Subject: Quick clamp for KF40 vacuum joints

Hello,

We service vacuum lines on chip-making tools and need a quick clamp that joins two ISO 2861 KF40 flanges. Our technicians open these joints often, in cramped cabinets. We expect to take 1,500 a year. This is a premium product: we will pay more than for an ordinary clamp, within reason.

The flange rims are 55 mm across with 15 degree backs, on 44.5 mm tube. With the centring ring between them, the backs lie 9.7 to 9.9 mm apart at the rim. Some joints carry an outer centring ring that needs 59 mm of free diameter. The O-ring cord is 5 mm, sometimes 5.33 mm, and is squeezed to 3.9 mm.

One person must be able to fit the clamp from the side. Nothing should have to come off it to open it. It must catch over a fresh O-ring without anyone forcing it shut. A light pull of 10 N on a 100 mm hand tool should press the flanges together with at least 3.5 kN. Twice that pull must do no permanent damage.

A cover goes over the closed joint, so the clamp with everything on it must fit in 100 x 85 mm, and 18 mm along the pipe. With the cover off there is free room around it. Small gauges hang on some of these lines, so please stay under 120 g.

The clamp stands in clean room air and is wiped with alcohol. The lines are baked at up to 150 °C. Line pressure runs from high vacuum to 1.5 bar absolute.

Regards

# The design

**What the joint asks of the clamp**

1. **Travel.** The O-ring goes from 5 to 3.9 mm, a squeeze of 22 %. On 15 degree flanks, 1 mm of radial travel closes the flanges by 2 × tan 15° = 0.54 mm. Wherever its flanks bear, each half must therefore move in radially by 1.1 / 0.54 = 2 mm.
2. **Force.** The light pull is 1 N m and the hard pull 2 N m. Line pressure is minor: 0.5 bar over the seal's 47 mm mean diameter gives 87 N.

**Getting hinge and latch inside the ring**

3. **A plain thick ring in two halves, with no lugs.** The alternative is a thin shell with outside lugs. With a 4 mm shell around the 62.2 mm groove, a nut beside it reaches about 46 mm from the axis and a hinge lug about 42 mm. Together that is 88 mm, over the 85 mm of height. Lugs also mean casting, or milling all round. A plain ring is turned, and its forks are simple slots.
4. **78.2 mm outside, 16 mm thick.** The groove root is at radius 31.1. Then come 0.9 mm of floor under the forks, 0.35 mm of clearance and a 6.5 mm link, which ends at 38.85 midway between its pins. The rim is at 39.1, about level with the link's round ends.
5. **A link on two pins.** A single hinge pin needs a tongue on one half that reaches across the split into the other. Two halves parted from one ring have no metal there. A loose link bridges the gap. The pins stand 9 mm apart, which leaves 1.76 mm of metal between each hole and the 2.5 mm split. The outer corners of the ends are cut back by 2 mm so that they roll past each other.

**Pulling the halves together**

6. **A swing bolt with a nut.** A toggle lever would be faster. Over a 5.33 mm O-ring, though, the ends gape by an estimated 18 mm, so a toggle needs about 15 mm of draw and a crank of at least 7.5 mm. The 0.2 mm spread in the flange stack also moves each half by 0.37 mm, which would upset a fixed toggle's preload. A screw takes up both. A screw through both halves would have to come right out, so the bolt swings out of an open slot instead.
7. **M5.** At 1 N m the tension is 1 / (0.2 × 0.005) = 1 kN, and at 2 N m it is 2 kN. The hinge carries about the same, so each half is drawn in by twice the bolt force. With friction of 0.17 (9.6°), the flanges are pressed with 2 × 1 kN / tan 24.6° = 4.4 kN at the light pull.
8. **45 mm from eye to tip.** With the halves concentric, the seat is 16.5 mm from the bolt pin. A fresh 5 mm O-ring holds the split at an estimated 15 mm, or 12.5 mm wider. The 4 mm washer adds to that, so 45 − 33 = 12 mm of thread is engaged. With 5.33 mm cord it is 9 mm. A notch through the latch fork's floor lets the bolt reach its seat while the halves still gape.
9. **A long sleeve nut.** An ordinary nut would sit in the pocket, where no spanner reaches. This one puts its 11 mm hexagon about 2 mm beyond the ring's side.
10. **A sunk seat.** The washer is 9.5 mm across. At the seat's floor the open side is only 8.3 mm wide, so the bolt can't slip out under load. The closed bolt leans 3 degrees toward the ring. Without the lean the opening would be about 9.1 mm.

**A groove that wedges and clears the rims**

11. **9.8 mm wide at diameter 55, 15 degree flanks, root at 62.2.** The root clears the rims by 3.6 mm, which is meant to leave room for the outer centring ring even at the root's rounded corners. The 48.5 mm bore overlaps them by 3.25 mm and clears the tube by 2 mm.
12. **Eased ends.** An eccentric second groove takes 0.7 mm off each flank near the splits. The ends then pass an unsqueezed O-ring, and the wedge load stays on the middle 95 to 110 degrees of each half, away from the forks.

**Materials for the spanner and the bake**

13. **Halves: aluminium 7075-T6.** The ring is about 29 cm³, or 82 g. In steel it would be about 230 g, over the limit by itself. I estimate 285 MPa in the groove's root radius at 2 N m, still to be tested. With the root at 59 mm it would be 235 MPa, but the deeper groove lengthens the lever from the flanks to the middle of the ring's wall from 7.6 to 9.2 mm. 7075 yields at about 500 MPa; 6061-T6, at about 275, would give way.
14. **Link: 17-4PH stainless, 4 mm thick.** Beside a hole, 13.6 mm² carries 2 kN, or 147 MPa.
15. **Bolt: nickel-plated 42CrMo4.** Its weakest section is the eye: 2 kN / 13.5 mm² = 148 MPa.
16. **Nut and washer: 304 and 303 stainless.** The washer is meant to lie still while the nut turns on it, which spares the aluminium seat.
17. **Pins: hardened, 3 mm.** In double shear each sees 2 kN / 14.1 mm² = 141 MPa.

**Making 1,500 a year**

- **Halves:** turned as one ring from thick tube, so both flanks and the bore come from one chucking. A die-casting tool is hard to justify at this volume, and common die-casting alloys yield well below 285 MPa. The lead-ins are turned with the ring held 7.5 mm off centre. Pin holes are spot-faced on the bevel and reamed through both cheeks while the ring is whole. Each pair of forks is one slot across the split. The seat is milled and the ring parted.
- **Link:** laser-cut from sheet. The 3.1 mm holes are smaller than the sheet is thick, so they are drilled. Then it is aged.
- **Bolt:** turned and threaded from quenched and tempered bar; the ball end is flatted and drilled.
- **Nut:** turned, drilled and tapped from 12 mm bar; the flats are milled.
- **Washer:** turned and parted from bar.
- **Bought:** three dowel pins, ISO 8734 3 m6 x 14.

**Assembly**

1. Lay the link in the pivot half's hinge fork and press in the first pin.
2. Slide the latch half over the link and press in the second pin.
3. Lay the bolt's eye in its fork and press in the third pin.
4. Grease the washer with PFPE vacuum grease, set it in the nut and roll the skirt into its groove.
5. Grease the thread and screw on the nut.
6. Close the clamp on master flanges with a seal; check swing, seating and split.

**Check against the brief**

- **Flange stack 9.7 to 9.9 mm:** to be tested. On 9.7 mm I estimate that the split at the bolt is still 0.8 mm open.
- **Outer centring ring, 59 mm:** not shown yet. On a 9.7 mm stack each half sits at least 0.1 / 0.54 = 0.19 mm further in, so a groove root at 59 mm would leave 58.6 mm at most, and less at its 1.5 mm corners. With the root at 62.2 mm the corners begin at radius 29.99. If the split closes to the estimated 0.8 mm, each half is (2.5 − 0.8) / 4 = 0.43 mm further in at its middle. That leaves 2 × (29.99 − 0.43) = 59.1 mm over the groove's full width. An estimate can't carry that margin: under a 0.54 mm split it is lost. The split must be measured on a 9.7 mm stack, and the root deepened if need be.
- **Fits from the side:** met. With each hinge pin turned 35 degrees, the lips stand about 71 mm apart for a 55 mm rim.
- **Nothing comes off to open it:** met. No stop holds the nut on the bolt, however; about 30 turns from tight it runs off. It needs a stop that still lets the bolt catch over 5.33 mm cord; none is in the model yet.
- **Catches over a fresh O-ring:** to be tested, since the 15 and 18 mm gaps are estimates. The price is about 16 turns of run-down after the washer meets its seat, or 19 with the thicker cord.
- **3.5 kN at the light pull:** 4.4 kN by calculation; to be tested, because friction decides it.
- **No damage at twice the pull:** to be tested. The edges of the flank contact may press locally at about 500 MPa and leave marks. That would be permanent damage, so the lead-ins' edges must be blended to spread the load. Nothing limits the torque, and the groove root would begin to yield at about 3.5 N m. With grease the nut factor may be 0.15 instead of 0.2, which lowers that to 2.6 N m: the bolt's tension must be measured, and a torque-limiting tool agreed with the buyer.
- **Size:** met, about 90 x 79 x 16 mm on seated flanges, nut included, in 100 x 85 x 18 mm.
- **Mass:** met, about 115 g against 120 g.
- **150 °C:** to be tested. The pins start at least 0.012 mm tight and lose 0.005 mm. The aluminium is about a fifth weaker when hot and loses more over long bakes: handbooks give 7075-T6 a yield of only about 185 MPa after 10,000 hours at 150 °C, under the 285 MPa of the hard pull. The buyer must be asked for the bake hours; long ones need another alloy.
- **Pressure:** met; 87 N is small beside the clamping force.
- **Clean air and alcohol:** the metals and plating suit it; wear of the plated thread is to be tested.
- **Cost:** not costed; quotes for 1,500 a year are needed.

design.py (build123d, millimetres) builds the pieces and their assembly, and ends with product, the parts list, where each made piece names the folder of its shop programs. Its other words: bodies: what moves as one, the first standing still; joins: how the copies of a body hold; joints: a tree, each at 0 in the pose drawn; after: joints that move first; holds_by: the pair that keeps a setting, or hand, or load; stops: copies that meet at the end of a range; order: each copy with the way it comes from, and how far; show: about six seconds of the product at work; set: formed after fitting; comes_out: pulls right out; yearly: how many are made in a year; spec: the ratings, loads, sizes and flows of such a product.

FILE: design.py
"""KF40 quick flange clamp: two turned half rings, a hinge link, a swing bolt and a sleeve nut."""
from math import radians, sqrt, tan

from build123d import *


# KF40 clamp groove, for two ISO 2861 flanges on their centring ring
FLANGE_D = 55
GROOVE_W = 9.8  # at FLANGE_D
FLANK_ANGLE = 15  # turned to Ra 0.8
ROOT_D = 62.2  # its corners too clear an outer centring or over-pressure ring of 59
ROOT_R = 1.5
BORE_D = 48.5  # clears a tube of 44.5

# Lead-ins: an eccentric groove eases the flanks toward each split, so that the ends pass an unsqueezed O-ring
# and the wedge's load stays off the forks
LEAD_IN_Y = 7.5  # off the ring's axis
LEAD_IN_D = 43.8  # at its root
LEAD_IN_W = 10.2  # at its root

# Ring
RING_D = 78.2
RING_T = 16
FACE_D = 64.7
BEVEL_ANGLE = 18
RIM_R = 0.4
LIP_CHAMFER = 0.3
SPLIT = 2.5  # at both ends, when the halves are concentric
SHUT = 1.91
RELIEF = 2  # outer corners of the ends, which roll past each other

# Pins: ISO 8734 3 m6 x 14 with dimpled ends
PIN_D = 3
PIN_L = 14
PIN_CHAMFER = 0.5
PIN_CHAMFER_ANGLE = 15
DIMPLE_R = 1.5
DIMPLE_DEPTH = 0.6
PIN_HOLE_D = 2.98  # reamed; still tight at 150 C
HINGE_PIN_X = 4.5
BOLT_PIN_X = 5
PIN_Y = 35.6
SPOT_D = 3.5
SPOT_DEPTH = 1.5
EYE_HOLE_D = 3.1  # link and bolt turn on the pins

# Forks (one slot across each split) and nut seat
HINGE_FORK_W = 4.4
HINGE_FORK_L = 24
BOLT_FORK_W = 5.3
BOLT_FORK_L = 24
BOLT_FORK_X = 2.5  # its middle lies toward the seat
FORK_FLOOR = 32
NOTCH_L = 7  # through the latch fork's floor: the bolt reaches its seat while the halves still gape
SEAT_L = 16.5  # from the bolt pin, halves concentric
SEAT_D = 9.8  # its open side is narrower than the washer and keeps it
SEAT_DEPTH = 2
SEAT_R = 0.2
POCKET_D = 10.8  # clears the nut's barrel
LEAN = 3  # the closed bolt leans toward the ring

# Link
LINK_W = 6.5
LINK_T = 4

# Swing bolt, ISO metric M5
THREAD_D = 5
PITCH = 0.8
BOLT_L = 45  # middle of the eye to the tip; latches over an unsqueezed O-ring
BOLT_THREAD_L = 29
TIP_CHAMFER = 0.6  # the tip also keeps its centre hole
EYE_D = 6.5
EYE_T = 5.1

# Thrust washer: it lies still on the seat, and the nut's skirt is rolled loosely into its groove
WASHER_D = 9.5
WASHER_BORE = 5.3
WASHER_T = 4
WASHER_FOOT = 1.6
WASHER_GROOVE_D = 8.2
WASHER_GROOVE_W = 1.1
WASHER_HEAD_D = 9.3

# Sleeve nut, for an 11 mm spanner (ISO 272); thread and washer run in PFPE vacuum grease
NUT_L = 35  # from the face that bears on the washer
BARREL_D = 10.5
HEX_AF = 11
HEX_CORNER_D = 12
HEX_L = 9.5
HEX_CHAMFER_ANGLE = 45
NUT_CHAMFER = 0.4
NUT_BORE_D = 5.5
NUT_THREAD_L = 12
SKIRT_BORE = 9.5
SKIRT_L = 2.2
ROLL_L = 0.8
ROLL_IN = 0.5
NUT_CLOCK = 50

# Travel in degrees
NUT_FREE = 7 * 360  # washer and barrel have left the seat
BOLT_SWING = 124.7
FOLD = 133.5
BOLT_CLEAR = 90  # the bolt is out of the latch half's way
OPEN = 35  # at each hinge pin, to pass the flanges

FLANK_SLOPE = tan(radians(FLANK_ANGLE))
ROOT_W = GROOVE_W - (ROOT_D - FLANGE_D) * FLANK_SLOPE
RIM_W = RING_T - (RING_D - FACE_D) * tan(radians(BEVEL_ANGLE))
MID_Z = RING_T / 2
HINGE_FORK = (-1, 0, HINGE_FORK_W, HINGE_FORK_L)
BOLT_FORK = (1, BOLT_FORK_X, BOLT_FORK_W, BOLT_FORK_L)
PIVOT_PIN = (-HINGE_PIN_X, -PIN_Y, MID_Z)
LATCH_PIN = (HINGE_PIN_X, -PIN_Y, MID_Z)
BOLT_PIN = (-BOLT_PIN_X, PIN_Y, MID_Z)
BOLT_WAY = Vector(1, 0, 0).rotate(Axis.Z, -LEAN)
SEAT = Plane((-BOLT_PIN_X, PIN_Y, 0), x_dir=(0, 0, 1), z_dir=BOLT_WAY).offset(SEAT_L)

# Places in the shut clamp
LATCH_CENTRE = Vector(0, 0, MID_Z)
PIVOT_CENTRE, EYE = [(Vector(at) - PIVOT_PIN).rotate(Axis.Z, -SHUT) + PIVOT_PIN for at in (LATCH_CENTRE, BOLT_PIN)]
EYE_TO_SEAT = (SEAT.origin - EYE).dot(BOLT_WAY)
ON_SEAT = Plane(EYE, x_dir=(0, 0, 1), z_dir=BOLT_WAY).offset(EYE_TO_SEAT).location
NUT_OFF = (BOLT_L - EYE_TO_SEAT - WASHER_T) / PITCH * 360


def groove(root_d, root_w):
    """The room that a turned groove takes: two flanks and a root with round corners."""
    middle = (root_w + root_d * FLANK_SLOPE) / 2
    with BuildPart() as room:
        with BuildSketch(Plane.XZ) as section:
            Polygon((0, -middle), (root_d / 2, -root_w / 2), (root_d / 2, root_w / 2), (0, middle), align=None)
            fillet(section.vertices().group_by(Axis.X)[-1], ROOT_R)
        revolve(axis=Axis.Z)
    return room.part


def half_ring(side, pins):
    """One side of the turned ring, eased and forked at both ends and reamed for its pins."""
    flange_groove, lead_in = groove(ROOT_D, ROOT_W), groove(LEAD_IN_D, LEAD_IN_W)
    with BuildPart() as half:
        with BuildSketch(Plane.XZ) as section:
            Polygon((BORE_D / 2, -MID_Z), (FACE_D / 2, -MID_Z), (RING_D / 2, -RIM_W / 2),
                    (RING_D / 2, RIM_W / 2), (FACE_D / 2, MID_Z), (BORE_D / 2, MID_Z), align=None)
            fillet(section.vertices().group_by(Axis.X)[-1], RIM_R)
            chamfer(section.vertices().group_by(Axis.X)[0], LIP_CHAMFER)
        revolve(axis=Axis.Z)
        add(flange_groove, mode=Mode.SUBTRACT)
        with Locations((0, -LEAD_IN_Y), (0, LEAD_IN_Y)):
            add(lead_in, mode=Mode.SUBTRACT)
        split(bisect_by=Plane((side * SPLIT / 2, 0, 0), z_dir=(side, 0, 0)))
        with Locations((side * SPLIT / 2, -RING_D / 2), (side * SPLIT / 2, RING_D / 2)):
            Box(RELIEF * sqrt(2), RELIEF * sqrt(2), RING_T, rotation=(0, 0, 45), mode=Mode.SUBTRACT)
        for end, middle, width, length in (HINGE_FORK, BOLT_FORK):
            with BuildSketch(Plane((middle, end * FORK_FLOOR, 0), x_dir=(1, 0, 0), z_dir=(0, end, 0))):
                SlotOverall(length, width)
            extrude(amount=RING_D / 2 - FORK_FLOOR, mode=Mode.SUBTRACT)
        with Locations(*pins):
            CounterBoreHole(PIN_HOLE_D / 2, SPOT_D / 2, SPOT_DEPTH)
    return half.part


def make_pivot_half():
    return half_ring(-1, (PIVOT_PIN, BOLT_PIN))


def make_latch_half():
    with BuildPart() as half:
        add(half_ring(1, (LATCH_PIN,)))
        with BuildSketch(Plane.XZ.offset(-FORK_FLOOR)):
            with Locations((NOTCH_L / 2, 0)):
                SlotOverall(NOTCH_L + SPLIT, BOLT_FORK_W)
        extrude(amount=FORK_FLOOR - FLANGE_D / 2, mode=Mode.SUBTRACT)
        for d, floor in ((POCKET_D, SEAT_DEPTH), (SEAT_D, 0)):
            with BuildPart(mode=Mode.SUBTRACT) as pocket:
                with BuildSketch(SEAT.offset(floor)):
                    Circle(d / 2)
                extrude(amount=RING_D / 2)
                fillet(pocket.faces().sort_by(Axis.X)[0].edges(), SEAT_R)
    return half.part


def make_link():
    with BuildPart() as link:
        with BuildSketch():
            SlotCenterToCenter(2 * HINGE_PIN_X, LINK_W)
        extrude(amount=LINK_T / 2, both=True)
        with Locations((-HINGE_PIN_X, 0), (HINGE_PIN_X, 0)):
            Hole(EYE_HOLE_D / 2)
    return link.part


def make_swing_bolt():
    with BuildPart() as bolt:
        with BuildSketch(Plane.YZ):
            Circle(THREAD_D / 2)
        extrude(amount=BOLT_L)
        chamfer(bolt.edges().sort_by(Axis.X)[-1], TIP_CHAMFER)
        Sphere(EYE_D / 2)
        with Locations((0, 0, EYE_T), (0, 0, -EYE_T)):
            Box(EYE_D, EYE_D, EYE_T, mode=Mode.SUBTRACT)
        Hole(EYE_HOLE_D / 2)
    return bolt.part


def make_sleeve_nut(roll_in=ROLL_IN):
    barrel, corner, skirt = BARREL_D / 2, HEX_CORNER_D / 2, SKIRT_BORE / 2
    neck = NUT_L - HEX_L
    rise = (corner - barrel) * tan(radians(HEX_CHAMFER_ANGLE))
    with BuildPart() as nut:
        with BuildSketch(Plane.XZ):
            Polygon((0, 0), (skirt, 0), (skirt, ROLL_L - SKIRT_L), (skirt - roll_in, -SKIRT_L),
                    (barrel - roll_in, -SKIRT_L), (barrel, ROLL_L - SKIRT_L), (barrel, neck), (corner, neck + rise),
                    (corner, NUT_L - rise), (barrel, NUT_L), (0, NUT_L), align=None)
        revolve(axis=Axis.Z)
        with BuildSketch():
            RegularPolygon(HEX_AF / 2, 6, major_radius=False)
        extrude(amount=NUT_L, both=True, mode=Mode.INTERSECT)
        with Locations(Plane.YX):
            CounterSinkHole(THREAD_D / 2, THREAD_D / 2 + NUT_CHAMFER, NUT_L, 90)
        with Locations((0, 0, NUT_L)):
            CounterSinkHole(NUT_BORE_D / 2, NUT_BORE_D / 2 + NUT_CHAMFER, NUT_L - NUT_THREAD_L, 90)
    return nut.part


def make_pin():
    with BuildPart() as pin:
        Cylinder(PIN_D / 2, PIN_L)
        chamfer(pin.edges().filter_by(GeomType.CIRCLE), PIN_CHAMFER, PIN_CHAMFER * tan(radians(PIN_CHAMFER_ANGLE)))
        centre = PIN_L / 2 + DIMPLE_R - DIMPLE_DEPTH
        with Locations((0, 0, centre), (0, 0, -centre)):
            Sphere(DIMPLE_R, mode=Mode.SUBTRACT)
    return pin.part


def make_washer():
    with BuildPart() as washer:
        for d, height in ((WASHER_D, WASHER_FOOT), (WASHER_GROOVE_D, WASHER_T)):
            with BuildSketch():
                Circle(d / 2)
            extrude(amount=height)
        with BuildSketch(Plane.XY.offset(WASHER_T)):
            Circle(WASHER_HEAD_D / 2)
        extrude(amount=WASHER_FOOT + WASHER_GROOVE_W - WASHER_T)
        Hole(WASHER_BORE / 2)
    return washer.part


if __name__ == "__main__":
    pin = make_pin()
    assembly = Compound(children=[
        Location(PIVOT_CENTRE, (0, 0, -SHUT)) * make_pivot_half(),  # Pivot half-1
        Location(LATCH_CENTRE) * make_latch_half(),  # Latch half-1
        Location((0, -PIN_Y, MID_Z)) * make_link(),  # Link-1
        Location(EYE, (0, 0, -LEAN)) * make_swing_bolt(),  # Swing bolt-1
        *[Location(at) * pin for at in (PIVOT_PIN, LATCH_PIN, EYE)],  # Pin
        ON_SEAT * make_washer(),  # Washer-1
        ON_SEAT * Location((0, 0, WASHER_T), (0, 0, NUT_CLOCK)) * make_sleeve_nut(),  # Sleeve nut-1
    ])

product = {
    "name": "KF40 aluminium quick flange clamp",
    "yearly": 1500,
    "pieces": {
        # High-strength alloy: the slim section is tightened with a spanner
        "Pivot half": {"folder": "pivot_half", "material": "aluminium 7075-T6", "finish": "aluminium"},
        "Latch half": {"folder": "latch_half", "material": "aluminium 7075-T6", "finish": "aluminium"},
        "Link": {"folder": "link", "material": "stainless steel 17-4PH", "finish": "stainless steel"},
        # Cut from quenched and tempered bar
        "Swing bolt": {"folder": "swing_bolt", "material": "alloy steel 42CrMo4", "finish": "nickel",
                       "threads": [{"male": True, "d": THREAD_D, "pitch": PITCH,
                                    "from": [BOLT_L - BOLT_THREAD_L, 0, 0], "to": [BOLT_L, 0, 0]}]},
        "Sleeve nut": {"folder": "sleeve_nut", "material": "stainless steel 304", "finish": "stainless steel", "set": True,
                       "threads": [{"male": False, "d": THREAD_D, "pitch": PITCH,
                                    "from": [0, 0, 0], "to": [0, 0, NUT_THREAD_L]}]},
        "Washer": {"folder": "washer", "material": "stainless steel 303", "finish": "stainless steel"},
        "Pin": {"bought": "hardened dowel pin ISO 8734 3 m6 x 14, stainless C1, dimpled ends",
                "material": "stainless steel 420, hardened 50 HRC", "finish": "stainless steel", "grams": 0.75},
    },
    "bodies": {
        "pivot half": ["Pivot half-1", "Pin-1", "Pin-3"],
        "link": ["Link-1"],
        "latch half": ["Latch half-1", "Pin-2"],
        "bolt": ["Swing bolt-1"],
        "nut": ["Sleeve nut-1", "Washer-1"],  # the captive washer travels with the nut but does not turn
    },
    "joins": [["Pin-1", "Pivot half-1", "press"], ["Pin-2", "Latch half-1", "press"], ["Pin-3", "Pivot half-1", "press"]],
    "joints": [
        {"name": "swing", "type": "hinge", "on": "pivot half", "moves": "bolt", "at": EYE, "axis": [0, 0, 1],
         "range": [0, BOLT_SWING], "after": {"nut": NUT_FREE}, "holds_by": ["Washer-1", "Latch half-1"]},
        {"name": "nut", "type": "screw", "on": "bolt", "moves": "nut", "at": EYE, "axis": BOLT_WAY,
         "pitch": PITCH, "range": [0, NUT_OFF], "comes_out": True},
        # Each range holds with the other hinge at 0; latched, the nut moves and holds both
        {"name": "link", "type": "hinge", "on": "pivot half", "moves": "link", "at": PIVOT_PIN, "axis": [0, 0, -1],
         "range": [0, SHUT + FOLD], "after": {"nut": NUT_FREE, "swing": BOLT_CLEAR}, "holds_by": "hand"},
        {"name": "open", "type": "hinge", "on": "link", "moves": "latch half", "at": LATCH_PIN, "axis": [0, 0, -1],
         "range": [0, FOLD], "after": {"nut": NUT_FREE, "swing": BOLT_CLEAR}, "holds_by": "hand"},
    ],
    "stops": [
        {"joint": "nut", "at": 0, "between": ["Washer-1", "Latch half-1"]},
        {"joint": "swing", "at": 0, "between": ["Sleeve nut-1", "Latch half-1"]},
        {"joint": "swing", "at": BOLT_SWING, "between": ["Swing bolt-1", "Pivot half-1"]},
        {"joint": "link", "at": 0, "between": ["Latch half-1", "Pivot half-1"]},
        {"joint": "link", "at": SHUT + FOLD, "between": ["Link-1", "Pivot half-1"]},
        {"joint": "open", "at": 0, "between": ["Latch half-1", "Pivot half-1"]},
        {"joint": "open", "at": FOLD, "between": ["Latch half-1", "Link-1"]},
    ],
    "order": [
        {"put": ["Pivot half-1"]},
        {"put": ["Link-1"], "from": [0, -1, 0], "travel": 15},
        {"put": ["Pin-1"], "from": [0, 0, 1], "travel": 20},
        {"put": ["Latch half-1"], "from": [1, 0, 0], "travel": 20},
        {"put": ["Pin-2"], "from": [0, 0, 1], "travel": 20},
        {"put": ["Swing bolt-1"], "from": [0, 1, 0], "travel": 15},
        {"put": ["Pin-3"], "from": [0, 0, 1], "travel": 20},
        {"group": "nut", "steps": [{"put": ["Washer-1"]}, {"put": ["Sleeve nut-1"], "from": BOLT_WAY, "travel": 10}]},
        {"put": ["@nut"], "from": BOLT_WAY, "travel": BOLT_L},
    ],
    "show": [
        {"move": {"nut": NUT_FREE}, "seconds": 1.2},
        {"move": {"swing": BOLT_CLEAR}, "seconds": 0.7},
        {"move": {"link": OPEN, "open": OPEN}, "seconds": 1.1},
        {"move": {"link": 0, "open": 0}, "seconds": 1.1},
        {"move": {"swing": 0}, "seconds": 0.7},
        {"move": {"nut": 0}, "seconds": 1.2},
    ],
    "spec": {
        "mates": [["Pivot half-1", "KF40 clamp", PIVOT_CENTRE, [0, 0, 1]],
                  ["Latch half-1", "KF40 clamp", LATCH_CENTRE, [0, 0, 1]]],
        "loads": [{"joint": "nut", "newton_metres": 2}],
        "size": [88.5, 79, RING_T],
        "mbar": 1e-7,  # in the line; the clamp itself stands in air
        "bake_c": 150, "range_c": [0, 150], "celsius": [0, 150], "grams": 115,
    },
}
